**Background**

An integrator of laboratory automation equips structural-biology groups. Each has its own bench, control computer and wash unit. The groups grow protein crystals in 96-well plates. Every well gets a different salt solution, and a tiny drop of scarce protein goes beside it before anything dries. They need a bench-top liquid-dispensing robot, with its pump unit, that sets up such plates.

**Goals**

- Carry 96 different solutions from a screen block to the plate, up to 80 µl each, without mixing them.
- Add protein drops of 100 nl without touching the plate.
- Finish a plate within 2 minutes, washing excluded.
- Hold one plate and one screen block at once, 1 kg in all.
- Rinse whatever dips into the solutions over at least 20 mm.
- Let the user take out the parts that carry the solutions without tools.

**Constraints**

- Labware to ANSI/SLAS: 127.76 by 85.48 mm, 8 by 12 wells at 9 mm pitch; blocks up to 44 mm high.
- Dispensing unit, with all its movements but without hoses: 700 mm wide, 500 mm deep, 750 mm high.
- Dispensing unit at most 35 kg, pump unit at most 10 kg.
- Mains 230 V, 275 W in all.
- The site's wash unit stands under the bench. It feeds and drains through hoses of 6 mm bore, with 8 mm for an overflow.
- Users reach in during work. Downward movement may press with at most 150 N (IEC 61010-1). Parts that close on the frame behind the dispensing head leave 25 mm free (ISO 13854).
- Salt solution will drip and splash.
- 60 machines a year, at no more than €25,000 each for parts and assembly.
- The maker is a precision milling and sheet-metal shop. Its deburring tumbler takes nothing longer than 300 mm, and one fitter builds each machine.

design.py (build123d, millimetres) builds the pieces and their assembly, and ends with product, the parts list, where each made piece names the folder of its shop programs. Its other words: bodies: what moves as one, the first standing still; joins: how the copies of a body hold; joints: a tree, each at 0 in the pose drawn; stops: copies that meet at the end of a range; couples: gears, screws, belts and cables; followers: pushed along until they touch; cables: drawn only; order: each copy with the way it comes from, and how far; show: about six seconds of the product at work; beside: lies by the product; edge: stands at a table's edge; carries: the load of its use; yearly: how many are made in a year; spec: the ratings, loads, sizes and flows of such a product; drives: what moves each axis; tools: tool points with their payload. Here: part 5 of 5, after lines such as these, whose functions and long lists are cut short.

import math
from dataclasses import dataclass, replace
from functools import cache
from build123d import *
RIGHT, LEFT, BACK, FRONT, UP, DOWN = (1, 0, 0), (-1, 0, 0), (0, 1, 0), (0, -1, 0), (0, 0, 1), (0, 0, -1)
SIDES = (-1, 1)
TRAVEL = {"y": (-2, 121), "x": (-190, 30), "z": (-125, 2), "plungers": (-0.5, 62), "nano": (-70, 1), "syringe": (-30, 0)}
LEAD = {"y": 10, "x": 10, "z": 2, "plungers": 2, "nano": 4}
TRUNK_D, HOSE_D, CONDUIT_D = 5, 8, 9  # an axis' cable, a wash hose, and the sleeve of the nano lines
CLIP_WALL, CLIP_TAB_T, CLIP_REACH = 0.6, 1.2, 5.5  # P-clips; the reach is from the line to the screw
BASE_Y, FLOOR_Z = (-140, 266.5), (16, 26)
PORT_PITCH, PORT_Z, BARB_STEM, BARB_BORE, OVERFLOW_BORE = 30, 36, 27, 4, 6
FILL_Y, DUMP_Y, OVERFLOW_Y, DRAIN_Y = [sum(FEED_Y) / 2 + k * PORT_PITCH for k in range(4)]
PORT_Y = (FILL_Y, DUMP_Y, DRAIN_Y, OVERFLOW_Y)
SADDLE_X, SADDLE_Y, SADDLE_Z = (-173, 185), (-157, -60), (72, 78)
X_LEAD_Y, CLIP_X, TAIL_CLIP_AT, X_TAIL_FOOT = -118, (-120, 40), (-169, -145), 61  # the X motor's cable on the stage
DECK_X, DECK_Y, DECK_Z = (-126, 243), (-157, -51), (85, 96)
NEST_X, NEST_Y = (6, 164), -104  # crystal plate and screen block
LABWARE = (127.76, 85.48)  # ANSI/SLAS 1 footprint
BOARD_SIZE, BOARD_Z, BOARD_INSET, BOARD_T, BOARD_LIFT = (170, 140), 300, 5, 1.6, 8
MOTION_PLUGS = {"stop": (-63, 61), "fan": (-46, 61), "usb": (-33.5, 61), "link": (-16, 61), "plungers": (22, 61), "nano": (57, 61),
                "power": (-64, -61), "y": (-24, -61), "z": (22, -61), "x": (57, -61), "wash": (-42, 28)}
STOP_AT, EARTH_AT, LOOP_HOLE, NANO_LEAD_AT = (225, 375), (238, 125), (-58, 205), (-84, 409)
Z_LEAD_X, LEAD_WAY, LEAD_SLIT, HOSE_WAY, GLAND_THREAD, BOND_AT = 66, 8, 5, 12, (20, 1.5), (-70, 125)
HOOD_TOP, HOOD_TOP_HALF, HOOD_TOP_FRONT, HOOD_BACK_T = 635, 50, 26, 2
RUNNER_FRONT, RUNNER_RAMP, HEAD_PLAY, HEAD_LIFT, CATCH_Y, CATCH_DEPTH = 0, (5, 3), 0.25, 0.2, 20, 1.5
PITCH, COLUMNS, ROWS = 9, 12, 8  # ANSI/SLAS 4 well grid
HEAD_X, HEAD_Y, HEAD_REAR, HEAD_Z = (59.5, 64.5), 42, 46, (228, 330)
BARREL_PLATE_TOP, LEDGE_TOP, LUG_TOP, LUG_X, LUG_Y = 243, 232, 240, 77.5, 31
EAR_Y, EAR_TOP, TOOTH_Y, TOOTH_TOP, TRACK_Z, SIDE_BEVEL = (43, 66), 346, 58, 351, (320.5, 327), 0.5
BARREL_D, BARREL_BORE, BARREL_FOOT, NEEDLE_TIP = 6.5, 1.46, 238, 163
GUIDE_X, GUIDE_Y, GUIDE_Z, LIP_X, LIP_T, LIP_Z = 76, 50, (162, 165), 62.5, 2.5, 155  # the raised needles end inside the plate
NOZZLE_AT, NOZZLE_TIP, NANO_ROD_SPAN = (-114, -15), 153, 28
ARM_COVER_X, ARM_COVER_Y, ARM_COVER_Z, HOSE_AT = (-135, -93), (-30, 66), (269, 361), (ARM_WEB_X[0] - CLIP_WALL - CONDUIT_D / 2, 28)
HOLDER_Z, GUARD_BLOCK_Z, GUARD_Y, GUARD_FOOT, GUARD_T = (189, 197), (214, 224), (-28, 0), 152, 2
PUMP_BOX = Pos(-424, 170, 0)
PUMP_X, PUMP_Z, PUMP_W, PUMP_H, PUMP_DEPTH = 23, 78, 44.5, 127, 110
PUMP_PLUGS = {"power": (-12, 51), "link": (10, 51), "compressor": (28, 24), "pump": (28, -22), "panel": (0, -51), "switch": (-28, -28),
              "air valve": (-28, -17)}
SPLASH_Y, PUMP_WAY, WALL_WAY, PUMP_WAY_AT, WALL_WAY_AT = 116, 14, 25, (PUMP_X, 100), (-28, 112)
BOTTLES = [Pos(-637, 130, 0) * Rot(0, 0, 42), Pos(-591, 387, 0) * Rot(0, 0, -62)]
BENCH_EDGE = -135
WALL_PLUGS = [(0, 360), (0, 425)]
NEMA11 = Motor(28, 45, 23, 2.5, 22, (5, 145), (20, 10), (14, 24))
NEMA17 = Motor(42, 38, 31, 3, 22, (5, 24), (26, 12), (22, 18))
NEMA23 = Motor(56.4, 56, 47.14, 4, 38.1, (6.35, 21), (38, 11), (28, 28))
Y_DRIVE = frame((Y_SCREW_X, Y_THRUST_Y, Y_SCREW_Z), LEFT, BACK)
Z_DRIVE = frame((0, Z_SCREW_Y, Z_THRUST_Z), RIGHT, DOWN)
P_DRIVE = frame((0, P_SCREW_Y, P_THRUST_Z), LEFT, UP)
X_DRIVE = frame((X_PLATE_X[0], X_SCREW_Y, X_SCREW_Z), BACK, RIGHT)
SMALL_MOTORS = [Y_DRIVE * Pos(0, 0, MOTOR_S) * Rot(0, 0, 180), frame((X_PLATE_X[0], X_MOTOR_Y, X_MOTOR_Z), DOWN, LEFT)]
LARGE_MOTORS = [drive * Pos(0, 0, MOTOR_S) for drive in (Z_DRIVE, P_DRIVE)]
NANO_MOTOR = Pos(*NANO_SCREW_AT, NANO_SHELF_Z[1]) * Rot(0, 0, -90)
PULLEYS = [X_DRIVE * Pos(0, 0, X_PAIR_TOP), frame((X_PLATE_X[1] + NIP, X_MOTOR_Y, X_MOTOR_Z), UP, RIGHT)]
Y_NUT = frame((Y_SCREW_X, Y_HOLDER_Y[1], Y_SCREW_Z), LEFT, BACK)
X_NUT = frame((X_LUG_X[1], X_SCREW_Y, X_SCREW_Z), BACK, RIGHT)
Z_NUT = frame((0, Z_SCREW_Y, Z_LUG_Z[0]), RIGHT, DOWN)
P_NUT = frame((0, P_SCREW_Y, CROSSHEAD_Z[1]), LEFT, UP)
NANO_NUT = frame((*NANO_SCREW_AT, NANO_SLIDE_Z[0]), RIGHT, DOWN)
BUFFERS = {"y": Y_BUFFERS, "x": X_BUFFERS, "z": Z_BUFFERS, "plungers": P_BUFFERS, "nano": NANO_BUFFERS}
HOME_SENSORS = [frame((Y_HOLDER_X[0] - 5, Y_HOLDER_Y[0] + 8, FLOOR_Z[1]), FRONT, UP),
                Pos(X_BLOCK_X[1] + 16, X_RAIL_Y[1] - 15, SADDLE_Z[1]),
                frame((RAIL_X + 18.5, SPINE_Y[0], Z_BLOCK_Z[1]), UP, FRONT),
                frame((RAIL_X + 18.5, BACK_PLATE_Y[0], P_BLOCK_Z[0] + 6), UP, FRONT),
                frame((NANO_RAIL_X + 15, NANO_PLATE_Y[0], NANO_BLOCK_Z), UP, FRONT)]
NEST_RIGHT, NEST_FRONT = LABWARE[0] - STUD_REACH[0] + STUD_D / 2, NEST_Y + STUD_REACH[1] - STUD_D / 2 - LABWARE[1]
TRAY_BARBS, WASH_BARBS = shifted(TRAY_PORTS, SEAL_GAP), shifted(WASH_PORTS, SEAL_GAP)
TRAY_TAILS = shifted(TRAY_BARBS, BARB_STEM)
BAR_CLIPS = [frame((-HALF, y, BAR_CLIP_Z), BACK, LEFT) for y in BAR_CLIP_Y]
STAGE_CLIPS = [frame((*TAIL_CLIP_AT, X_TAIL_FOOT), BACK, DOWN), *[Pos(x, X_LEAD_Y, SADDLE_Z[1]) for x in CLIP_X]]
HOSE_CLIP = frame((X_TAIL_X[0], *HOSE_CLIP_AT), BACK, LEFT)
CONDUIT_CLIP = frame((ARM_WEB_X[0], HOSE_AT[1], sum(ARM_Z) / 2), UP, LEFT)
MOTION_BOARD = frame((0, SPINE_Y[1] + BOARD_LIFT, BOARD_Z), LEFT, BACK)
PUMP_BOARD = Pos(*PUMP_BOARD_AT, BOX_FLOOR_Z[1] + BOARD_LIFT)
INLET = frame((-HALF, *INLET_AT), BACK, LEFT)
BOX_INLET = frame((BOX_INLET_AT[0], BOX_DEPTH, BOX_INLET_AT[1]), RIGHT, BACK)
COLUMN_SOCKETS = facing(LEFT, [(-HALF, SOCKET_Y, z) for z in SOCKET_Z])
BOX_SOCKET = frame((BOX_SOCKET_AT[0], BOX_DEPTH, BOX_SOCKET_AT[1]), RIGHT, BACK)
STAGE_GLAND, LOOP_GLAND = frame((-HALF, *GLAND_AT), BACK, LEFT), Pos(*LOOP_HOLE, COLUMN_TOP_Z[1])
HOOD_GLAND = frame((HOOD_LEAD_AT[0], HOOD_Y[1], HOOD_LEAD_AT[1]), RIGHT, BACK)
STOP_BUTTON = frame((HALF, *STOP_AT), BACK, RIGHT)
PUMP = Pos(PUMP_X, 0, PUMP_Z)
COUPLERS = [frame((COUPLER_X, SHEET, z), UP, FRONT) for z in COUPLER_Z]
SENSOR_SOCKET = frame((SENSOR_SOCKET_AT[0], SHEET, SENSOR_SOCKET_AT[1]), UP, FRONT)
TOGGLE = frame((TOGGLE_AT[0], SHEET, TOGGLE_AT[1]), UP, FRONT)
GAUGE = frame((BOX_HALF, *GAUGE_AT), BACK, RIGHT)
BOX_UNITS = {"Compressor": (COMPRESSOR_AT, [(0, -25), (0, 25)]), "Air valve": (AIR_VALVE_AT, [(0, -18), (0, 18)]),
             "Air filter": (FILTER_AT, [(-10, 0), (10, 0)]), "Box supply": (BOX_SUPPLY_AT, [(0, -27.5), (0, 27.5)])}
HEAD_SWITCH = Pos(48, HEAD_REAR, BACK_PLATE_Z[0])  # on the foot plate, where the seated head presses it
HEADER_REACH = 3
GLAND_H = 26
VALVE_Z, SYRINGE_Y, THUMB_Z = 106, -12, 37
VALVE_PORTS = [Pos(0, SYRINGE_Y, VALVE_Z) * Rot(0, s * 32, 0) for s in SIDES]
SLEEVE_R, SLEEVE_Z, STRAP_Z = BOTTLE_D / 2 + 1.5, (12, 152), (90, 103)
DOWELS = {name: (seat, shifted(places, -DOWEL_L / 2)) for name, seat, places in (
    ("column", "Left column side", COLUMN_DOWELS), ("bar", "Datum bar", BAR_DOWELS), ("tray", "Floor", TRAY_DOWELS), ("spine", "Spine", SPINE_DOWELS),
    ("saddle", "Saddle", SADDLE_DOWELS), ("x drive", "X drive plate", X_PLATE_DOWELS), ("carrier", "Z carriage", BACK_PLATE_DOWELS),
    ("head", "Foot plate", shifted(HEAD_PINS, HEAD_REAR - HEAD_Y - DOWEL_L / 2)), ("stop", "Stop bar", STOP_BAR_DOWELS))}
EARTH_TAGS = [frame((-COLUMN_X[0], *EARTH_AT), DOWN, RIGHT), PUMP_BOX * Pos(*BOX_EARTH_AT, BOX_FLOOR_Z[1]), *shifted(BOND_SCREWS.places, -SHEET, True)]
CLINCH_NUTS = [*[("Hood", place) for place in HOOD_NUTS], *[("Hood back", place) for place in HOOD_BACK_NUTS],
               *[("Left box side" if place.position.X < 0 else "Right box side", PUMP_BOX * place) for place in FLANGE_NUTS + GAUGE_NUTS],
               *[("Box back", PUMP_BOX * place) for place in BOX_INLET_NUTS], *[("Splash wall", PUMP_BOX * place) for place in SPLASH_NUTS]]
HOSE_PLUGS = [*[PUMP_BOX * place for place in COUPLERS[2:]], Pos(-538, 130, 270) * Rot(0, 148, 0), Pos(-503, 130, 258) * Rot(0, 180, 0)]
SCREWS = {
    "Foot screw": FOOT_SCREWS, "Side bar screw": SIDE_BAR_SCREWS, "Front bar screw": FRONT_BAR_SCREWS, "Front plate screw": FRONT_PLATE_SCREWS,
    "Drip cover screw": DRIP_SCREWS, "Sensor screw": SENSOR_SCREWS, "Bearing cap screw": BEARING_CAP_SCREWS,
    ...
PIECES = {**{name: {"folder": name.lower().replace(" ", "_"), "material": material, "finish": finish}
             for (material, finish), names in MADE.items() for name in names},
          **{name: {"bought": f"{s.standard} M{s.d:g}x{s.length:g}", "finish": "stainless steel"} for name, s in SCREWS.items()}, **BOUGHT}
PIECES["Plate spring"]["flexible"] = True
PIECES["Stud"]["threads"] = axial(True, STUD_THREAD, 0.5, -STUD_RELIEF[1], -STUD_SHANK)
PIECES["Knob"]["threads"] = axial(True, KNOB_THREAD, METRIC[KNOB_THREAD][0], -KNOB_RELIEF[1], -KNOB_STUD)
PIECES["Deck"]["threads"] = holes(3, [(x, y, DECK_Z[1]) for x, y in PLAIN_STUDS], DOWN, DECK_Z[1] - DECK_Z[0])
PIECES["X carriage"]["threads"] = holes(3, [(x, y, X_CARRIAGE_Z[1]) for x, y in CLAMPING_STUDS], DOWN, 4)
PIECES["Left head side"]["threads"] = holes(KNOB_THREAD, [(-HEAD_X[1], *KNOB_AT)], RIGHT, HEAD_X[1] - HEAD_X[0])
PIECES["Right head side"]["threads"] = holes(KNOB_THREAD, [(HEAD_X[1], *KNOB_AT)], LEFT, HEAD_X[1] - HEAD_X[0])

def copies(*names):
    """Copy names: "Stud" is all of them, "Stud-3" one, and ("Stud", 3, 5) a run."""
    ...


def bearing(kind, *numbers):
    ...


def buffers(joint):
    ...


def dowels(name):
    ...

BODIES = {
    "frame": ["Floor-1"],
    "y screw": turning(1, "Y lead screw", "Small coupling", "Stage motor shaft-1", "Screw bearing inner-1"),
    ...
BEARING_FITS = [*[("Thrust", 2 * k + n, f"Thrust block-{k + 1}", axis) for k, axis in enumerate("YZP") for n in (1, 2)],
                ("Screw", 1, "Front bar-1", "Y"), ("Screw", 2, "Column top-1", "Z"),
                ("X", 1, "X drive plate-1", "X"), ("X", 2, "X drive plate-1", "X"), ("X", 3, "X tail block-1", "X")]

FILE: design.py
JOINS = [
    *[[f"{kind} bearing outer-{k}", seat, "press"] for kind, k, seat, _ in BEARING_FITS],
    *[[f"{kind} bearing inner-{k}", f"{axis} lead screw-1", "press"] for kind, k, _, axis in BEARING_FITS],
    *[[dowel, f"{seat}-1", "press"] for name, (seat, _) in DOWELS.items() for dowel in copies(dowels(name))],
    *[[f"Clinch nut-{k}", f"{sheet}-1", "press"] for k, (sheet, _) in enumerate(CLINCH_NUTS, 1)],
    *[[f"{name} grommet-1", f"{wall}-1", "snap"]
      for name, wall in (("Lead", "Column front"), ("Lift", "Nano rail plate"), ("Hose", "Arm cover"), ("Pump", "Splash wall"), ("Wall", "Splash wall"))],
    *[[bush, "Guard block-1", "press"] for bush in copies("Guard bush")], *[[bush, "Barrel plate-1", "press"] for bush in copies("Guide bush")],
    ["Wash tray-1", "Floor-1", "rests"],
    # Plugs are held by their contacts or a latch, and sleeves and straps by their stretch; all come off by hand
    *[[f"Mains plug-{k}", f"Mains inlet-{k}", "press"] for k in (1, 2)], *[[f"Link plug-{k}", f"Link socket-{k}", "press"] for k in (1, 2)],
    *[[f"Hose plug-{k}", f"Panel coupler-{k + 2}", "press"] for k in (1, 2, 3)],
    *[[f"Mesh sleeve-{k}", f"Bottle-{k}", "press"] for k in (1, 2)], *[[f"Sensor strap-{k}", f"Mesh sleeve-{k}", "tie"] for k in (1, 2)],
]


# ---------------------------------------------------------------- order of assembly


def put(way, travel, *names):
    return {"put": copies(*names), "from": list(way), "travel": travel}


def first(*names):
    return {"put": copies(*names)}


def group(name, *steps):
    return {"group": name, "steps": list(steps)}


def rounded_way(place):
    return tuple(round(v, 4) + 0.0 for v in place.z_axis.direction)


def screwed(name, start=1, end=None):
    """Steps that drive these screws, one step for each direction."""
    ways = {}
    for k, place in list(enumerate(SCREWS[name].places, 1))[start - 1:end]:
        ways.setdefault(rounded_way(place), []).append(f"{name}-{k}")
    return [put(way, SCREWS[name].length + 12, *names) for way, names in ways.items()]


def screw_drive(k, axis, coupling, onward):
    """A lead screw in its thrust block, with its coupling; onward points to the motor."""
    back = [-v for v in onward]
    return [first(f"Thrust block-{k}"), *[put(onward, 20, *bearing("Thrust", n)) for n in (2 * k - 1, 2 * k)],
            put(back, 40, f"{axis} lead screw", f"{axis} nut"),
            *[put(onward, 25, f"Lock nut-{n}") for n in (2 * k - 1, 2 * k)], put(onward, 25, f"Bearing cap-{k}"),
            *screwed("Bearing cap screw", 4 * k - 3, 4 * k), put(onward, 15, coupling), *screwed("Coupling screw", 2 * k - 1, 2 * k - 1)]


def motor_on_plate(name, plate, title, k, onward):
    return group(name, first(plate), put(onward, 30, f"{title} motor-{k}", f"{title} encoder-{k}", f"{title} motor shaft-{k}"),
                 *screwed(f"{title} motor screw", 4 * k - 3, 4 * k))


def guides(axis, way, along, travel):
    return [put(way, 30, f"{axis} rail"), *screwed(f"{axis} rail screw"), *[put(along, travel, block) for block in blocks_in_turn(axis, along)]]


def blocks_in_turn(axis, along):
    names = copies(f"{axis} block")
    return names if sum(along) > 0 else names[::-1]


def limits(joint, way):
    k = list(BUFFERS).index(joint) + 1
    return [put(way, 20, buffers(joint), f"Home sensor-{k}"), *screwed("Sensor screw", k, k)]


def barbs(seals, travel, *names):
    return [put(LEFT, travel, ("Port seal", *seals)), put(LEFT, travel, *names)]


def bonded(k):
    return [*screwed("Bonding screw", k, k), put(FRONT, 10, f"Earth tag-{k + 2}"), put(FRONT, 10, f"Bonding nut-{k}")]


def clinched(sheet):
    return [put(rounded_way(place), 10, f"Clinch nut-{k}") for k, (holder, place) in enumerate(CLINCH_NUTS, 1) if holder == sheet]


BASE_STEPS = [
    first("Floor"), put(DOWN, 20, "Foot"), *screwed("Foot screw"), put(UP, 15, dowels("tray")),
    group("datum bar", first("Datum bar"), put(DOWN, 15, dowels("bar"))), put(UP, 20, "@datum bar"), put(UP, 20, "Side bar"),
    *screwed("Side bar screw"), *limits("y", UP), put(UP, 40, "Y riser"),
    group("y drive", *screw_drive(1, "Y", "Small coupling", BACK), put(FRONT, 50, "Y nut holder"),
          group("y tail", first("Front bar"), put(BACK, 15, *bearing("Screw", 1))), put(FRONT, 20, "@y tail"),
          motor_on_plate("y motor", "Y motor plate", "Stage", 1, BACK), put(BACK, 30, "@y motor"), *screwed("Coupling screw", 2, 2)),
    put(UP, 60, "@y drive"), *screwed("Y thrust screw"), *screwed("Y motor plate screw"), *screwed("Front bar screw"),
    *guides("Y", UP, FRONT, 110),
    put(UP, 50, "Drip cover spacer"), put(UP, 20, "Drip cover"), *screwed("Drip cover screw"),
    put(FRONT, 20, "Front plate"), *screwed("Front plate screw"), put(LEFT, 15, ("Cable clip", 4, 5)), *screwed("Clip screw", 4, 5),
]

COLUMN_STEPS = [
    group("column", first("Spine"), *guides("Z", FRONT, UP, 130), *limits("z", FRONT),
          group("z drive", *screw_drive(2, "Z", "Large coupling-1", DOWN), put(UP, 140, "Z carriage")), put(FRONT, 40, "@z drive"),
          *screwed("Thrust screw", 1, 4), *screwed("Z block screw"),
          motor_on_plate("z motor", "Motor plate-1", "Head", 1, DOWN), put(DOWN, 60, "@z motor"), *screwed("Motor plate screw", 1, 2),
          *screwed("Coupling screw", 4, 4), put(FRONT, 15, dowels("carrier")),
          put(BACK, 15, ("Board spacer", 1, 6)), put(BACK, 20, "Motion board"), *screwed("Board screw"),
          put(LEFT, 15, *copies(dowels("spine"))[:2]), put(RIGHT, 15, *copies(dowels("spine"))[2:]),
          group("left wall", first("Left column side"), put(DOWN, 15, dowels("column")), put(LEFT, 40, "Mains inlet-1"), *screwed("Inlet screw"),
                put(LEFT, 20, "USB socket", "Wash socket", "Link socket-1", "Gland-1"), put(RIGHT, 10, "Earth tag-1"), *screwed("Earth screw")),
          group("right wall", first("Right column side"), put(LEFT, 20, "Power supply"), *screwed("Supply screw"),
                put(RIGHT, 50, "Stop button"), put(LEFT, 45, "Stop button nut")),
          put(LEFT, 45, "@left wall"), put(RIGHT, 45, "@right wall"), *screwed("Spine screw"),
          group("top", first("Column top"), put(DOWN, 15, *bearing("Screw", 2)), put(UP, 15, "Gland-2")),
          put(UP, 30, "@top"), *screwed("Column top screw"), put(UP, 20, "Hand wheel"), *screwed("Hand wheel screw"),
          group("front", first("Column front"), put(FRONT, 10, "Lead grommet")), put(FRONT, 45, "@front"), *screwed("Column front screw")),
    put(UP, 70, "@column"), *screwed("Column screw"),
    group("back", first("Column back"), put(FRONT, 20, "Fan"), *screwed("Fan screw"), put(FRONT, 15, "Fan nut"), *bonded(1)),
    put(BACK, 30, "@back"), *screwed("Column back screw"),
]

STAGE_STEPS = [
    group("saddle", first("Saddle"), put(DOWN, 15, dowels("saddle"))), put(UP, 30, "@saddle"), *screwed("Y block screw"),
    *screwed("Y holder screw"), *guides("X", UP, RIGHT, 160), *limits("x", UP), put(UP, 15, ("Cable clip", 2, 3)), *screwed("Clip screw", 2, 3),
    group("x drive", first("X drive plate"), put(RIGHT, 30, *bearing("X", 1)), put(RIGHT, 30, "X outer spacer"), put(LEFT, 55, "X lead screw", "X nut"),
          put(RIGHT, 45, "X inner spacer"), put(RIGHT, 30, *bearing("X", 2)), put(RIGHT, 25, "X bearing cap"), *screwed("X cap screw"),
          put(LEFT, 30, "Stage motor-2", "Stage encoder-2", "Stage motor shaft-2"), put(RIGHT, 20, "Motor washer"), *screwed("Stage motor screw", 5, 8),
          # The belt is too short to pass over a flange, so the pulleys go onto their shafts inside it
          group("belt", first("Pulley"), {"put": ["Belt-1"], "in_place": "wound"}), put(RIGHT, 25, "@belt"),
          put(RIGHT, 10, "X lock nut"), *screwed("Pulley screw"),
          put(LEFT, 310, "X carriage"),
          group("x tail", first("X tail block"), put(RIGHT, 15, *bearing("X", 3)), put(DOWN, 15, "Cable clip-1"), *screwed("Clip screw", 1, 1)),
          put(LEFT, 20, "@x tail")),
    put(FRONT, 120, "@x drive"), put(UP, 20, dowels("x drive")), *screwed("X mount screw"), *screwed("X block screw"),
    put(RIGHT, 30, "X end plate"), *screwed("X end screw"), put(LEFT, 15, "Hose clip"), *screwed("Hose clip screw"),
    put(UP, 30, "Deck"), put(UP, 15, "Stud"), put(UP, 15, "Plate spring"), *screwed("Spring screw"),
    group("wash block", first("Wash block"), *barbs((5, 6), 15, "Hose barb")), put(UP, 20, "@wash block"), *screwed("Wash block screw"),
    put(FRONT, 40, "Stage cover"), *screwed("Stage cover screw"), put(UP, 75, "Wash tray"), *barbs((1, 4), 45, "Tray barb", "Overflow barb"),
]

CARRIER_STEPS = [
    put(FRONT, 20, "Back plate"), *screwed("Back plate screw"), *guides("P", FRONT, UP, 260), *limits("plungers", FRONT),
    group("stop", first("Stop bar"), put(BACK, 15, dowels("stop")), *screwed("Stop screw"), put(UP, 15, "Stop screw nut")),
    put(FRONT, 20, "@stop"), *screwed("Stop bar screw"),
    group("crosshead", first("Platen"), put(RIGHT, 10, "Gib-1"), put(LEFT, 10, "Gib-2"), *screwed("Gib screw"),
          put(BACK, 20, "Crosshead"), *screwed("Platen screw")),
    group("p drive", *screw_drive(3, "P", "Large coupling-2", UP), put(DOWN, 50, "@crosshead")), put(FRONT, 40, "@p drive"),
    *screwed("Thrust screw", 5, 8), *screwed("P block screw"),
    motor_on_plate("p motor", "Motor plate-2", "Head", 2, UP), put(UP, 70, "@p motor"), *screwed("Motor plate screw", 3, 4),
    *screwed("Coupling screw", 6, 6), put(BACK, 20, "Hood spacer"),
    group("foot", first("Foot plate"), put(FRONT, 15, dowels("head")), put(UP, 20, "Head switch"), *screwed("Head switch screw")),
    put(FRONT, 70, "@foot"), *screwed("Foot plate screw"),
    put(LEFT, 20, "Left cheek"), put(RIGHT, 20, "Right cheek"), *screwed("Cheek screw"), *screwed("Cheek foot screw"),
    group("hood back", first("Hood back"), *clinched("Hood back"), put(BACK, 15, "Gland-3"), put(FRONT, 15, "Gland nut")),
    put(UP, 240, "@hood back"), *screwed("Hood back screw"),
    group("hood", first("Hood"), *clinched("Hood")), put(FRONT, 160, "@hood"), *screwed("Hood screw"), *screwed("Hood side screw"),
]

HEAD_STEPS = [
    group("syringe head", first("Barrel plate"), put(LEFT, 25, "Left head side"), put(RIGHT, 25, "Right head side"), *screwed("Head side screw"),
          put(UP, 20, "Guide bush"), put(UP, 45, "Upper plate"), *screwed("Head top screw"), put(BACK, 30, "Head back"),
          *screwed("Head back screw"), put(UP, 195, "Barrel", "Needle"), put(UP, 35, "Barrel pad"), put(UP, 35, "Clamp plate"),
          *screwed("Clamp screw"), put(UP, 30, "Plunger plate"), put(UP, 110, "Plunger"),
          put(UP, 30, "Retainer"), *screwed("Retainer screw"), put(FRONT, 10, "Window"), put(FRONT, 10, "Window frame"),
          put(FRONT, 10, "Window bar"), *screwed("Window top screw"), *screwed("Window bar screw"),
          group("guide", first("Guide plate"), put(UP, 15, "Guide rod"), *screwed("Rod foot screw")), put(DOWN, 90, "@guide"),
          put(UP, 15, "Rod washer"), *screwed("Rod top screw")),
    {"put": ["@syringe head"], "path": [[0, RUNNER_FRONT - EAR_Y[1] - 1, 0], [0, 0, -25], [0, -60, 0]]},
    put(LEFT, 15, "Knob-1"), put(RIGHT, 15, "Knob-2"),
]

NANO_STEPS = [
    put(LEFT, 20, "Nano post"), *screwed("Post screw"),
    group("nano lift", first("Nano rail plate"), put(FRONT, 12, "Lift grommet"), *guides("Nano", FRONT, UP, 130), *limits("nano", FRONT),
          group("nano slide", first("Nano slide"), put(FRONT, 20, "Nano arm"), *screwed("Arm screw"), put(LEFT, 15, "Conduit clip"),
                *screwed("Conduit clip screw")),
          group("nano drive", first("Nano shelf"), put(UP, 155, "Nano motor", "Nano encoder", "Nano lead screw"), *screwed("Nano motor screw"),
                put(DOWN, 140, "@nano slide"), put(DOWN, 100, "Nano nut")),
          put(FRONT, 30, "@nano drive"), *screwed("Shelf screw"), *screwed("Nano block screw"), put(UP, 190, "Nano rod"), *screwed("Nano rod screw"),
          group("guard", first("Guard block"), put(UP, 15, "Guard bush"), put(FRONT, 35, "Guard"), *screwed("Guard screw")), put(DOWN, 40, "@guard"),
          group("valve", first("Valve holder"), put(UP, 70, "Nano valve"), *screwed("Valve screw"), put(BACK, 15, "Valve knob")),
          put(DOWN, 80, "@valve"),
          *screwed("Holder screw"), put(RIGHT, 30, "Arm side"), *screwed("Arm cover screw", 3, 4)),
    put(LEFT, 70, "@nano lift"), *screwed("Nano plate screw"), put(UP, 450, "Lift cover"), *screwed("Lift cover screw"),
    put(FRONT, 100, "Arm cover"), *screwed("Arm cover screw", 1, 2), put(UP, 10, "Hose grommet"),
]

PUMP_BOX_STEPS = [
    group("pump box", first("Box floor"), put(UP, 20, *BOX_UNITS), *screwed("Box unit screw"), put(UP, 15, ("Board spacer", 7, 10)),
          put(UP, 20, "Pump board"), *screwed("Pump board screw"), put(UP, 10, "Earth tag-2"), *screwed("Box earth screw"),
          group("pump", first("Pump stand"), put(UP, 20, "Syringe pump", "Pump valve", "Pump syringe", "Pump plunger"), *screwed("Pump screw")),
          put(UP, 20, "@pump"), *screwed("Stand screw"),
          group("splash wall", first("Splash wall"), *clinched("Splash wall"), put(FRONT, 10, "Pump grommet", "Wall grommet")),
          put(UP, 200, "@splash wall"), *screwed("Splash wall screw"),
          group("panel", first("Box panel"), put(FRONT, 30, "Panel coupler"), put(BACK, 25, "Coupler nut"), put(FRONT, 20, "Sensor socket"),
                put(BACK, 15, "Sensor socket nut"), put(FRONT, 15, "Jack post"), put(BACK, 20, "Pressure switch"), put(FRONT, 20, "Switch nut")),
          put(FRONT, 60, "@panel"), *screwed("Panel screw"),
          group("left side", first("Left box side"), *clinched("Left box side")),
          group("right side", first("Right box side"), *clinched("Right box side"), put(RIGHT, 40, "Gauge"), *screwed("Gauge screw")),
          put(LEFT, 40, "@left side"), put(RIGHT, 50, "@right side"), put(DOWN, 15, "Box foot"), *screwed("Box foot screw"),
          group("wrap", first("Box wrap"), put(DOWN, 40, "Regulator"), put(UP, 40, "Regulator cap")),
          {"put": ["@wrap"], "path": [[0, -40, 0], [0, 0, 260]]}, *screwed("Box front screw"), *screwed("Box top screw"),
          group("box back", first("Box back"), *clinched("Box back"), put(BACK, 40, "Mains inlet-2"), *screwed("Box inlet screw"),
                put(BACK, 20, "Link socket-2"), put(FRONT, 20, "Socket nut"), *bonded(2)),
          put(BACK, 40, "@box back"), *screwed("Box back screw"), put(FRONT, 20, "Hose plug", "Sensor plug"), put(FRONT, 20, "Jack screw"),
          put(BACK, 25, "Mains plug-2", "Link plug-2")),
    put(UP, 30, "@pump box"), put(LEFT, 25, "Mains plug-1", "Link plug-1"), put(UP, 30, ("Wall plug", 1, 2), ("Hose plug", 4, 5)),
    *[step for k in (1, 2) for step in (
        group(f"bottle {k}", first(f"Bottle-{k}", f"Cap insert-{k}", f"Bottle cap-{k}"), put(UP, 230, f"Mesh sleeve-{k}"),
              put(UP, 230, f"Sensor strap-{k}", f"Level sensor-{k}")), put(UP, 30, f"@bottle {k}"))],
]

# ---------------------------------------------------------------- cables and hoses
#
# Rails
#   mains 100 to 240 V: a switched inlet with a 3 A fuse to the power supply, and another to the box supply
#   earth: from each inlet to a tag on the frame, and on to the supply and the back cover; masked screw seats bond the other covers
#   24 V, 8.4 A, power supply: plug "power" of the motion board; feeds the fan and the 5 V converter
#   24 V motors, 5 A: the same, through the stop button's first contact (plug "stop") and a fuse, to the five TMC2226 drivers;
#     a clamp diode and 1 mF behind the contact take what the motors give back
#   5 V, 1 A, converter: encoders and home sensors;  3.3 V, 0.3 A, regulator: controller and link
#   24 V, 3.2 A, box supply: plug "power" of the pump board; feeds its controller and the level sensors
#   24 V stop loop, 0.5 A: the same, by the link through the button's second contact, to the relay, both controllers and the wash socket
#   24 V drives, 3 A: the same, through the relay, to the syringe pump, the compressor and both valves
# Drivers and inputs
#   Y and X motors (1.5 A), Z motor (0.96 A), plunger motor (1.8 A, 2.5 A peak) and nano motor (0.7 A): a TMC2226 each; motor, encoder
#     (timer input) and home sensor share the ten-pole plug and trunk of their axis, with branches to the encoder and the sensor
#   Z going down: the direction line itself cuts the driver's current to 0.1 A, so that no firmware can raise it; the encoder
#     reports a stall, and the driver its faults
#   head switch: in the plungers' plug and trunk; without the syringe head it is open, and the driver's enable line shuts their motor off
#   stop button: cuts the five motors and drops the relay, so that pump and compressor stop, the nano valve shuts and the bottle is vented
#   fan: plug "fan";  computer: plug "usb";  pump box: plug "link" (RS-485, shot trigger, stop loop)
#   RS-485: 390 R from each wire to a rail holds the idle pair at 0.44 V, and both transceivers listen while their controller is in reset;
#     an SM712 TVS array clamps the pair at each of its four plugs
#   wash module, with its fill, dump and drain pumps: plug "wash" (RS-485, stop loop) and the wash socket
#   syringe pump: plug "pump" (24 V and RS-485);  compressor and air valve: a MOSFET and diode each, on plugs "compressor" and "air valve"
#   nano valve: a 24 V spike, a 7 V hold and an 18 V turn-off clamp, on plug "panel"
#   pressure switch: plug "switch";  level sensors: plug "panel", through the D-sub socket

SHEATH, GREY_SHEATH, CLEAR = "black rubber", "grey plastic", "clear"
LIVE, NEUTRAL, EARTH, PLUS = "brown plastic", "blue plastic", "#7fb51e plastic", "red plastic"


def cable(d, finish, *points):
    """A point is fixed to the frame, unless on() has given it a body."""
    return {"d": d, "finish": finish, "through": [p if isinstance(p, list) else ["frame", list(p)] for p in points]}


def on(body, *points):
    return [[body, list(p)] for p in points]


def along(place, *heights, at=(0, 0)):
    return [(place * Pos(*at, z)).position for z in heights]


def boxed(*points):
    return [(PUMP_BOX * Pos(p)).position for p in points]


def motion_plug(name):
    return along(MOTION_BOARD, BOARD_T, 22, at=MOTION_PLUGS[name])


def pump_plug(name):
    return along(PUMP_BOX * PUMP_BOARD, BOARD_T, 24, at=PUMP_PLUGS[name])


def motor_plug(place, motor, reach):
    return [(place * Pos(0, -motor.side / 2 - out, motor.length - 4.5)).position for out in (4 + reach, 4)]


def encoder_branch(body, place, motor, reach=5):
    """From the motor's plug to that of its encoder."""
    (d, height), r = motor.encoder, motor.side / 2
    way = [(0, -r - 4, -4.5), (0, -r - 4 - reach, 1), (0, -r - 4, height / 2), (0, -d / 2 - HEADER_REACH, height / 2)]
    return cable(2, SHEATH, *on(body, *[(place * Pos(0, 0, motor.length) * Pos(p)).position for p in way]))


def sensor_end(k):
    return [(HOME_SENSORS[k] * Pos(x, 0, 3)).position for x in (14, 7 + HEADER_REACH)]


def clipped(clip, d, *stations, line=0):
    """Points on a line that a clip holds."""
    return [(clip * Pos(x, 0, (line + 1) * (d + CLIP_WALL) - d / 2)).position for x in stations]


def splash_way(u, v):
    """Forward through the splash wall's large grommet."""
    return boxed(*[(WALL_WAY_AT[0] + u, SPLASH_Y + y, WALL_WAY_AT[1] + v) for y in (14, 4, -4, -12)])


def tag_end(k):
    return [(EARTH_TAGS[k] * Pos(x, 0, z)).position for x, z in ((19, 5), (12, 0.8))]


def mains(finish, y):
    return [cable(2.5, finish, (-74, y - 8, 55), (-58, y - 4, 52), (0, y, 50), (50, y, 70), (66, y, 92), (78, y, 99)),
            cable(2.5, finish, *boxed((y - 270, 380, 75), (y - 268, 364, 72), (15, y + 120, 60), (38, y + 120, 51), (43, y + 120, 34)))]


X_LEAD_Z, (NANO_LEAD_X, NANO_LEAD_Z) = SADDLE_Z[1] + CLIP_WALL + TRUNK_D / 2, NANO_LEAD_AT
BASE_WIRING = [
    cable(6.5, SHEATH, *along(INLET, 50, 70, at=(0, -13)), (-205, 265, 45), (-175, 325, 5), (-90, 358, 5), (-24, WALL_PLUGS[0][1], 10)),
    cable(6.5, SHEATH, *along(PUMP_BOX * BOX_INLET, 50, 70, at=(0, -13)), (-432, 680, 55), (-385, 675, 6), (-300, 570, 4), (-190, 455, 4),
          (-90, 427, 5), (-24, WALL_PLUGS[1][1], 10)),
    *mains(LIVE, 250), *mains(NEUTRAL, 244),
    cable(2.5, EARTH, (-74, 238, 80), (-64, 238, 88), (-72, 238, 102), (-88, 238, 106), (-93, 238, 113)),
    cable(2.5, EARTH, (-93, 238, 113), (-84, 238, 112), (-50, 238, 104), (30, 238, 96), (64, 238, 96), (78, 238, 99)),
    cable(2.5, EARTH, (-93, 238, 113), (-86, 243, 108), (-76, 255, 102), *tag_end(2)),
    *[cable(2.5, finish, (78, y, 99), (62, y - 2, 104), (55, y - 10, 150), (y - 158, 196, 222), *motion_plug("power")[::-1])
      for finish, y in ((PLUS, 214), (SHEATH, 221))],
    cable(6, SHEATH, *motion_plug("stop"), (46, 205, 366), (44, 221, 373), *along(STOP_BUTTON, -42)),
    *[cable(1.4, finish, *[p + Vector(s * 1.25, 0, 0) for p in motion_plug("fan")], (42 + s, 220, 345), (37 + s, 246, 342), (30, 256, 346 - s))
      for finish, s in zip((SHEATH, PLUS), SIDES)],
    cable(4, SHEATH, *motion_plug("usb"), (22, 205, 335), (-20, 212, 180), (-52, 204, 75), *along(COLUMN_SOCKETS[1], -32, -14)),
    cable(4, GREY_SHEATH, *motion_plug("link"), (5, 200, 335), (-32, 204, 190), (-56, 201, 105), *along(COLUMN_SOCKETS[0], -32, -14)),
    cable(4, GREY_SHEATH, *motion_plug("wash"), (36, 208, 305), (-8, 222, 205), (-48, 206, 152), *along(COLUMN_SOCKETS[2], -32, -14)),
    cable(5, SHEATH, *along(COLUMN_SOCKETS[0], 40, 80), (-250, 215, 42), (-303, 250, 4), (-334, 275, 40), (-328, 340, 55), (-322, 480, 6),
          (-335, 610, 20), (-370, 660, 70), *along(PUMP_BOX * BOX_SOCKET, 65, 40)),
]

AXIS_WIRING = [
    cable(5, GREY_SHEATH, *motion_plug("y"), (30, 196, 205), (48, 182, 130), *motor_plug(SMALL_MOTORS[0], NEMA17, 22)),
    encoder_branch("frame", SMALL_MOTORS[0], NEMA17),
    cable(2, SHEATH, *motor_plug(SMALL_MOTORS[0], NEMA17, 0)[:1], (60, 166, 80), (44, 168, 65), (38, 160, 34), (30, 144, 28),
          *[(x, y, FLOOR_Z[1] + 1.2) for x, y in ((10, 115), (-45, 100), (-78, 98), (-86, 80), (-86, 40), (-86, -30), (-80, -56), (-50, -68))],
          (20, -100, 27.5), (48, -120, 28), *sensor_end(0)),
    cable(5, GREY_SHEATH, *motion_plug("z"), (-18, 196, 205), (-4, 196, 90), *motor_plug(LARGE_MOTORS[0], NEMA23, 18)),
    encoder_branch("frame", LARGE_MOTORS[0], NEMA23),
    cable(2, SHEATH, *motion_plug("z"), (-5, 192, 290), (55, 192, 392), *[(Z_LEAD_X, y, NANO_LEAD_Z) for y in (170, 156, 144)], (59, 137, 409),
          *sensor_end(2)),
    # The X trunk is clipped along the left bar, 30 mm below the deck. Its level loop under the saddle's left end rolls back 60 mm with the stage
    cable(TRUNK_D, GREY_SHEATH, *motion_plug("x"), (-56, 194, 205), (-56, 180, 135), *along(STAGE_GLAND, -26, -8, GLAND_H), (-154, 170, 98),
          (-176, 152, 74), (-182, 128, 62), (-160, 110, 55), (-128, 106, 52), (-111, 95, 52),
          *[point for clip in BAR_CLIPS for point in clipped(clip, TRUNK_D, 4, -4)],
          (-113, -100, 52), (-127, -140, 52), (-134, -172, 52), (-151, -185, 52), (-167, -170, 55),
          *on("stage", *clipped(STAGE_CLIPS[0], TRUNK_D, -4, 4), (-165, -126, 55), (-154, -119, 57), (-146, X_LEAD_Y, 68), (-139, X_LEAD_Y, 77),
              *[(x, X_LEAD_Y, X_LEAD_Z) for x in (-128, CLIP_X[0], -100, -40, CLIP_X[1], 70)], (105, -102, X_LEAD_Z), (126, -98, 79),
              (135, -96, 68), (131, -90, 54), *motor_plug(SMALL_MOTORS[1], NEMA17, 8))),
    encoder_branch("stage", SMALL_MOTORS[1], NEMA17),
    cable(2, SHEATH, *on("stage", *motor_plug(SMALL_MOTORS[1], NEMA17, 6)[::-1], (140, -94, 56), (147, -98, 72), (148, -94, 80), *sensor_end(1))),
    cable(6, SHEATH, *motion_plug("plungers"), (-44, 202, 382), *along(LOOP_GLAND, -18, 0, GLAND_H), (-50, 203, 472), (-34, 195, 492), (-22, 178, 522),
          *on("head", (-24, 162, 585), *along(HOOD_GLAND, GLAND_H + 12, GLAND_H, -8))),
    cable(3, SHEATH, *on("head", *along(HOOD_GLAND, -8, -12), (-17, 84, 618), (-11, 90, 615), *motor_plug(LARGE_MOTORS[1], NEMA23, 0)[1:])),
    encoder_branch("head", LARGE_MOTORS[1], NEMA23, 2),
    cable(2, SHEATH, *on("head", *motor_plug(LARGE_MOTORS[1], NEMA23, 0)[1:], (10, 91, 609), (24, 89, 606), (38, 76, 600), (46, 64, 580),
                         (49, 63, 553), (49, 64, 500), (52, 65, 420), *sensor_end(3))),
    cable(2, SHEATH, *on("head", (52, 65, 420), (56, 66, 385), (56, 66, 340), (56, 66, 295), (49, 65, 272), *along(HEAD_SWITCH, 3.2, at=(0, 12)))),
    cable(4, GREY_SHEATH, *motion_plug("nano"), (-72, 190, 395), *[(NANO_LEAD_X, y, NANO_LEAD_Z) for y in (170, 150, 112, 100)], (-85, 96, 413), (-92, 93, 418),
          (-106, 88, 418), (-117, 85, 411), (-116, 85, 402), *motor_plug(NANO_MOTOR, NEMA11, 0)[1:]),
    encoder_branch("frame", NANO_MOTOR, NEMA11, 2),
    cable(2, SHEATH, *motor_plug(NANO_MOTOR, NEMA11, 3)[::-1], (-115, 90, 392), (-111, 96, 378), (-109.5, 96.5, 352), (-104, 97, 343),
          (-96, 97, 337), *sensor_end(4)),
]

BOX_WIRING = [
    cable(2.5, EARTH, *boxed((-25, 380, 100), (-28, 355, 96), (-20, 283, 52), (-10, 270, 25), (-18, 266, 15))),
    cable(2.5, EARTH, *boxed((-18, 266, 15), (-6, 268, 23), (10, 300, 55), (38, 350, 53), (43, 358, 34))),
    cable(2.5, EARTH, *boxed((-18, 266, 15), (-14, 270, 28), (-30, 284, 58), (-34, 350, 112), (-28, 388, 121)), *tag_end(3)),
    *[cable(2.5, finish, *boxed((43, y, 34), (40, y - 4, 53), (5, y - 24, 64), (-24, 252, 62)), *pump_plug("power")[::-1])
      for finish, y in ((PLUS, 300), (SHEATH, 307))],
    cable(4, GREY_SHEATH, *pump_plug("link"), *boxed((0, 268, 76), (22, 340, 88)), *along(PUMP_BOX * BOX_SOCKET, -32, -14)),
    cable(3, SHEATH, *pump_plug("compressor"), *boxed((16, 225, 64), (34, 232, 57), (42, 228, 47), (42, 220, 43))),
    cable(4, GREY_SHEATH, *pump_plug("pump"), *boxed((15, 158, 84), *[(PUMP_X, y, PUMP_WAY_AT[1]) for y in (SPLASH_Y + 14, PUMP_DEPTH)])),
    cable(3, SHEATH, *pump_plug("air valve"), *boxed((-42, 160, 90)), *splash_way(-2.2, -2.9), *boxed((-31, 86, 100), (-37, 80, 80), (-38, 80, 66))),
    cable(3, SHEATH, *pump_plug("switch"), *boxed((-36, 152, 90)), *splash_way(2, -3), *boxed((-16, 60, 102)), *along(PUMP_BOX * TOGGLE, -34, -18)),
    cable(5, GREY_SHEATH, *pump_plug("panel"), *boxed((-20, 150, 92)), *splash_way(2.3, 2.2), *boxed((-20, 70, 152)), *along(PUMP_BOX * SENSOR_SOCKET, -30, -8)),
]

# Air runs from the compressor through filter, regulator and valve to the bottle that is plugged in, and drives its water up the dip tube
BOX_TUBES = [
    cable(4, CLEAR, *boxed((52, 158, 86), (54, 162, 105), (64, 200, 97), (66, 226, 46), (60, 228, 25), (50, 238, 24))),
    cable(4, CLEAR, *boxed((42, 255, 92), (40, 258, 130), (24, 280, 185), (0, 291, 200))),
    cable(4, CLEAR, *boxed((-18, 309, 200), (-16, 332, 196), (8, 353, 174)), *along(PUMP_BOX * GAUGE, -48, -34)),
    cable(4, CLEAR, *boxed((-18, 273, 200), (-24, 240, 190), (-30, 165, 125)), *splash_way(-2.8, 2.2),
          *boxed((-38, 92, 104), (-41, 94, 84), (-38, 100, 62), (-38, 100, 42))),
    cable(4, CLEAR, *boxed((-38, 60, 42), (-40, 58, 70), (-52, 58, 140)), *along(PUMP_BOX * COUPLERS[3], -38, -20)),
    cable(4, CLEAR, *boxed((-40, 58, 70), (-42, 54, 98)), *along(PUMP_BOX * COUPLERS[1], -38, -20)),
    cable(3, CLEAR, *along(PUMP_BOX * COUPLERS[2], -20, -36), *boxed((-28, 52, 167)), *along(PUMP_BOX * COUPLERS[4], -36, -20)),
    cable(3, CLEAR, *along(PUMP_BOX * COUPLERS[0], -20, -34), *boxed((-29, 48, 105), (-27, 54, 140), (-28, 52, 167))),
]

# The conduit ends in a rubber bung round tube and leads, and the clip inside the arm cover squeezes it there
NANO_WAY = [(-317, 150, 172), (-314, 150, 110), (-326, 152, 52), (-322, 178, 48), (-308, 186, 78), (-256, 170, 103), (-175, 130, 118), (-141, 68, 148),
            *on("nano", (-137, 46, 215), (-124, 31, 258), (*HOSE_AT, 300), *clipped(CONDUIT_CLIP, CONDUIT_D, 0), (*HOSE_AT, ARM_COVER_Z[1]),
                (-117, 20, 382), (-112, 2, 388))]
# Tube and leads come back through the middle of the guard's notch, 25 mm under the arm cover's edge
NANO_LOOP = on("nano", (-118, -16, 385), (-144, -35, 366), (-164, -45, 319), (-158, -46, 297), (-143, -45, 274), (-127, -41, 257), (-116, -32, 248),
               (NOZZLE_AT[0], -24, 242))
FRONT_WAY = [(-508, 130, 131), (-548, 168, 80), (-590, 196, 36), (-645, 196, 8), (-700, 150, 8), (-755, 125, 16), (-790, 112, 56), (-804, 115, 117),
             (-772, 120, 168), (-694, 125, 200)]
REAR_WAY = [(-508, 95, 67), (-535, 66, 38), (-600, 50, 8), (-672, 40, 7), (-755, 70, 7), (-813, 134, 7), (-826, 229, 7), (-775, 298, 7),
            (-690, 312, 7), (-610, 306, 7), (-545, 316, 7), (-518, 370, 22), (-517, 420, 90), (-520, 425, 190)]
D_SUB = along(PUMP_BOX * SENSOR_SOCKET, 32, 42)


def bottle_tube(plug, bottle, port, finish, *way):
    """Air ends under the cap; liquid is drawn from the bottom."""
    inside = (226, 120, 12) if plug in (0, 4) else (222,)
    return cable(3, finish, *along(HOSE_PLUGS[plug], 30, 44), *way, *along(BOTTLES[bottle], 272, 246, *inside, at=(7 * port, 0)))


def level_lead(bottle, *way):
    return cable(3, GREY_SHEATH, *D_SUB, *way, *along(BOTTLES[bottle], 124, STRAP_Z[1] + 4, at=(0, -SLEEVE_R - 7.5)))


def valve_lead(side):
    """The two leads run side by side with the sample tube."""
    x, y = NOZZLE_AT
    run = cable(1.2, SHEATH, (-415, 128, 168), (-380, 138, 167), (-340, 146, 180), *NANO_WAY, *NANO_LOOP)["through"]
    return cable(1.2, SHEATH, *along(PUMP_BOX * SENSOR_SOCKET, 32, 42, at=(5 * side, 0)), *[[body, [v + side for v in p]] for body, p in run],
                 *on("nano", (x + side, y - 5, 231), (x + side, y - 4, 222), (x + 1.5 * side, y - 1.5, HOLDER_Z[0] + 27)))


def wash_hose(d, x, sway, *way):
    fall = ((0, 15, 11), (0, -3, 4), (0.15, -11, -14), (0.55, -12, -55), (1, -12, -100))
    return cable(d, "#d9c9a0 plastic", *way, *[(x - share * sway, BENCH_EDGE + y, z) for share, y, z in fall])


def block_hose(k, *loop):
    """A loop of 260 mm or more from barb to clip takes up the deck's travel; behind the clip, the hose rolls on the bench with the stage."""
    line = 1 - k
    held, aside = clipped(HOSE_CLIP, HOSE_D, -22, -4, 4, line=line), 11 * line
    roll = [(x - aside, y, z) for x, y, z in ((-181, -88, 74), (-188, -42, 62), (-197, -20, 35), (-205, -40, 11))]
    return wash_hose(HOSE_D, -214 - aside, 4, *on("deck", *along(WASH_BARBS[k], 8, 30), *loop[:-1]), *on("stage", loop[-1], *held, *roll),
                     (-212 - aside, -80, 6))


def tray_hose(tail, y, d):
    """The four lie side by side, and fall all the way from their barbs."""
    aside = 0.37 * (y - FILL_Y)
    return wash_hose(d, -125 - aside, 45, *along(tail, 8, 20), (-142 - 1.1 * aside, y - 24, 29), (-135 - 1.05 * aside, -92, 14))


OUTSIDE = [
    cable(CONDUIT_D, "#1c55d6 plastic", *NANO_WAY), cable(13, SHEATH, *FRONT_WAY), cable(13, SHEATH, *REAR_WAY),
    cable(1.6, CLEAR, *along(PUMP_BOX * PUMP * VALVE_PORTS[1], 22, 34), (-358, 154, 224), (-330, 150, 203), *NANO_WAY, *NANO_LOOP,
          *on("nano", (NOZZLE_AT[0], NOZZLE_AT[1] - 1.5, 233), (*NOZZLE_AT, HOLDER_Z[0] + 35))),
    *[valve_lead(side) for side in SIDES],
    cable(6, SHEATH, (-380, 138, 167), (-366, 141, 170), (-352, 144, 176)),
    cable(5, GREY_SHEATH, *NANO_LOOP[4:6]), cable(5, "green plastic", *on("nano", (NOZZLE_AT[0], -20, 231), (NOZZLE_AT[0], -19, 223))),
    cable(3, CLEAR, *along(HOSE_PLUGS[2], 30, 42), (-483, 126, 210), (-470, 140, 232), (-440, 152, 231), *along(PUMP_BOX * PUMP * VALVE_PORTS[0], 34, 22)),
    *[bottle_tube(plug, 1, port, CLEAR, (-484, 108, 100 + 10 * plug), *REAR_WAY, (-545, 405, 250 + 10 * plug)) for plug, port in ((0, 1), (1, -1))],
    *[bottle_tube(plug, 0, port, finish, (-504, 130, 175), *FRONT_WAY, (-672, 127, 231), (-657, 129, 272))
      for plug, port, finish in ((3, 1, SHEATH), (4, -1, CLEAR))],
    level_lead(0, (-475, 120, 165), *FRONT_WAY[:2], (-566, 150, 56), (-561, 120, 92), (-574, 96, 130)),
    level_lead(1, (-478, 110, 150), *REAR_WAY[:9], (-660, 330, 30), (-662, 350, 100)),
    block_hose(0, (-176, -84, 107), (-206, -68, 109), (-232, -86, 104), (-235, -120, 94), (-230, -150, 85), (-214, -167, 79), (-195, -162, 76)),
    block_hose(1, (-185, -91, 126), (-220, -96, 121), (-240, -127, 110), (-236, -162, 101), (-212, -185, 94), (-185, -175, 83)),
    *[tray_hose(*hose) for hose in zip(TRAY_TAILS, PORT_Y, (HOSE_D, HOSE_D, HOSE_D, HOSE_D + OVERFLOW_BORE - BARB_BORE))],
]

CABLES = BASE_WIRING + AXIS_WIRING + BOX_WIRING + BOX_TUBES + OUTSIDE

# ---------------------------------------------------------------- product


def slide(name, on, moves, point, axis, **more):
    return {"name": name, "type": "slide", "on": on, "moves": moves, "at": list(point), "axis": list(axis), "range": list(TRAVEL.get(name, ())), **more}


def spindle(name, on, place):
    return {"name": name, "type": "hinge", "on": on, "moves": name, "at": list(place.position), "axis": list(place.z_axis.direction)}


def lead(joint, screw, axis, sign):
    return {"follows": screw, "drive": joint, "ratio": sign * 360 / LEAD[joint], "between": [f"{axis} lead screw-1", f"{axis} nut-1"], "unit": True}


def drive(joint, case, shaft, rated, peak, speed):
    return {"joint": joint, "by": [case, shaft], "rated": rated, "peak": peak, "speed": speed}


# The middles of crystal plate and screen block against their studs, and the travel that brings the nozzle over the middle of the first
(CRYSTAL_X, SCREEN_X), LABWARE_Y = [x + NEST_RIGHT - LABWARE[0] / 2 for x in NEST_X], NEST_FRONT + LABWARE[1] / 2
SHOT_X, SHOT_Y, HALF_ROW = NOZZLE_AT[0] - CRYSTAL_X, NOZZLE_AT[1] - LABWARE_Y, (COLUMNS - 1) / 2 * PITCH
GUIDE_RISE, GUARD_RISE = HEAD_Z[0] - GUIDE_Z[1], ARM_COVER_Z[0] - GUARD_BLOCK_Z[1]
DROP_WELL = PITCH / 4  # how far a drop well lies behind its reservoir
STOPS = {"y": ("Y nut holder-1", "Y nut holder-1"), "x": ("X block-1", "X block-2"), "z": ("Z carriage-1", "Z carriage-1"),
         "plungers": (None, "Crosshead-1"), "nano": ("Nano block-1", "Nano block-1")}

product = {
    "name": "Liquid handling robot",
    "yearly": 60,
    "pieces": PIECES,
    "bodies": BODIES,
    "joins": JOINS,
    "joints": [
        slide("y", "frame", "stage", Y_NUT.position, BACK), spindle("y screw", "frame", Y_DRIVE),
        slide("x", "stage", "deck", X_NUT.position, RIGHT), spindle("x screw", "stage", X_DRIVE), spindle("x motor", "stage", PULLEYS[1]),
        slide("z", "frame", "head", Z_NUT.position, UP), spindle("z screw", "frame", Z_DRIVE),
        slide("plungers", "head", "plungers", P_NUT.position, UP), spindle("p screw", "head", P_DRIVE),
        slide("guide", "head", "guide", (0, 0, LUG_TOP), UP, range=[0, GUIDE_RISE], holds_by="load"),
        slide("nano", "frame", "nano", NANO_NUT.position, UP), spindle("nano screw", "frame", NANO_MOTOR),
        slide("guard", "nano", "guard", (*NOZZLE_AT, GUARD_BLOCK_Z[1]), UP, range=[0, GUARD_RISE], holds_by="load"),
        slide("syringe", "frame", "syringe", (PUMP_BOX * PUMP * Pos(0, SYRINGE_Y, THUMB_Z)).position, UP),
    ],
    "stops": [
        *[{"joint": joint, "at": TRAVEL[joint][end], "between": [movers[end], f"Buffer-{buffers(joint)[end + 1]}"]}
          for joint, movers in STOPS.items() for end in (0, 1) if movers[end]],
        {"joint": "plungers", "at": TRAVEL["plungers"][0], "between": ["Crosshead-1", "Stop screw-1"]},
        {"joint": "guide", "at": 0, "between": ["Rod washer-1", "Guide bush-1"]},
        {"joint": "guide", "at": GUIDE_RISE, "between": ["Guide plate-1", "Barrel plate-1"]},
        {"joint": "guard", "at": 0, "between": ["Guard block-1", "Valve holder-1"]},
        {"joint": "guard", "at": GUARD_RISE, "between": ["Guard block-1", "Arm cover-1"]},
        *[{"joint": "syringe", "at": end, "between": ["Pump plunger-1", "Syringe pump-1"]} for end in TRAVEL["syringe"]],
    ],
    "couples": [
        lead("y", "y screw", "Y", -1), lead("x", "x screw", "X", -1), lead("z", "z screw", "Z", 1), lead("plungers", "p screw", "P", -1),
        lead("nano", "nano screw", "Nano", -1),
        {"follows": "x motor", "drive": "x screw", "between": ["Pulley-2", "Pulley-1"], "belt": "Belt-1"},
    ],
    # Guide plate and guard hang by their weight and ride up on whatever they meet, labware too; one such piece is named for each
    "followers": [{"joint": "guide", "between": ["Guide plate-1", "Wash tray-1"], "toward": -1},
                  {"joint": "guard", "between": ["Guard-1", "Wash block-1"], "toward": -1}],
    # Force = 2 pi x torque x efficiency / lead, with 0.55 for the steep screws and 0.3 for the self-locking ones;
    # peak is from the pull-out torque at a crawl, rated from what is left of it at full speed on 24 V.
    # Z has these going up, where nothing closes. Going down it has at most 61 N, with 0.45, and 20 mm/s: with the head's weight, under the 150 N of IEC 61010-1
    "drives": [
        drive("y", "Stage motor-1", "Stage motor shaft-1", 60, 115, 150), drive("x", "Stage motor-2", "Stage motor shaft-2", 40, 110, 200),
        drive("z", "Head motor-1", "Head motor shaft-1", 150, 400, 50), drive("plungers", "Head motor-2", "Head motor shaft-2", 400, 750, 20),
        drive("nano", "Nano motor-1", "Nano lead screw-1", 35, 60, 60), drive("syringe", "Syringe pump-1", "Pump plunger-1", 60, 60, 30),
    ],
    "tools": [{"on": "Deck-1", "at": [NEST_X[1], NEST_Y, DECK_Z[1]], "payload_kg": 1},
              {"on": "Barrel plate-1", "at": [0, 0, NEEDLE_TIP], "payload_kg": 0.01},
              {"on": "Nano valve-1", "at": [*NOZZLE_AT, NOZZLE_TIP], "payload_kg": 0.001}],
    "carries": [{"on": ["Deck-1"], "newtons": 10}],
    "beside": [f"{name}-{k}" for name in ("Bottle", "Bottle cap", "Cap insert", "Mesh sleeve", "Sensor strap", "Level sensor") for k in (1, 2)],
    "edge": [*FRONT[:2], -BENCH_EDGE],
    "cables": CABLES,
    "order": BASE_STEPS + COLUMN_STEPS + STAGE_STEPS + CARRIER_STEPS + HEAD_STEPS + NANO_STEPS + PUMP_BOX_STEPS,
    # No labware is drawn to lift the guide, so over the deck the head stops 12 mm short, where the hanging guide clears the studs
    "show": [
        {"move": {"x": -SCREEN_X, "y": -LABWARE_Y}, "seconds": 0.9}, {"move": {"z": -46}, "seconds": 0.6},
        {"move": {"plungers": 50}, "seconds": 0.6}, {"move": {"z": 0}, "seconds": 0.5},
        {"move": {"x": -CRYSTAL_X}, "seconds": 0.6}, {"move": {"z": -51}, "seconds": 0.5}, {"move": {"plungers": 1}, "seconds": 0.6},
        {"move": {"z": -38}, "seconds": 0.2}, {"move": {"y": -LABWARE_Y - DROP_WELL}, "seconds": 0.1}, {"move": {"z": -45}, "seconds": 0.15},
        {"move": {"plungers": 0}, "seconds": 0.1}, {"move": {"z": 0}, "seconds": 0.5}, {"move": {"x": -3, "y": 110.5}, "seconds": 0.3},
        {"move": {"nano": -36}, "seconds": 0.6}, {"move": {"syringe": -25}, "seconds": 0.5}, {"move": {"nano": 0}, "seconds": 0.5},
        {"move": {"x": SHOT_X + HALF_ROW, "y": SHOT_Y + PITCH / 2 - DROP_WELL}, "seconds": 0.4}, {"move": {"nano": -41}, "seconds": 0.3},
        {"move": {"x": SHOT_X - HALF_ROW, "syringe": 0}, "seconds": 0.9, "steady": True}, {"move": {"nano": 0}, "seconds": 0.3},
        {"move": {"x": 0, "y": 0}, "seconds": 0.6}, {"move": {"z": -124}, "seconds": 0.7}, {"move": {"z": 0}, "seconds": 0.6},
    ],
    # 31 kg for the base unit and 8.4 kg for the pump box; 96 seals drag on the plungers with 1.5 N each
    "spec": {"grams": 39400, "size": [None, None, HOOD_TOP + 2], "volts": 230, "watts": 275, "loads": [{"on": "Plunger plate-1", "newtons": 150, "way": list(UP)}],
             # Tray and wash well are open on top, for the needles and the nozzle
             "flows": [{"of": "water", "bar": 0, "in": list(along(inlet, 10)[0]), "out": list(along(drain, 10)[0]), "bore": 3}
                       for inlet, drain in (*[(TRAY_TAILS[0], outlet) for outlet in TRAY_TAILS[1:]], WASH_BARBS)]},
}
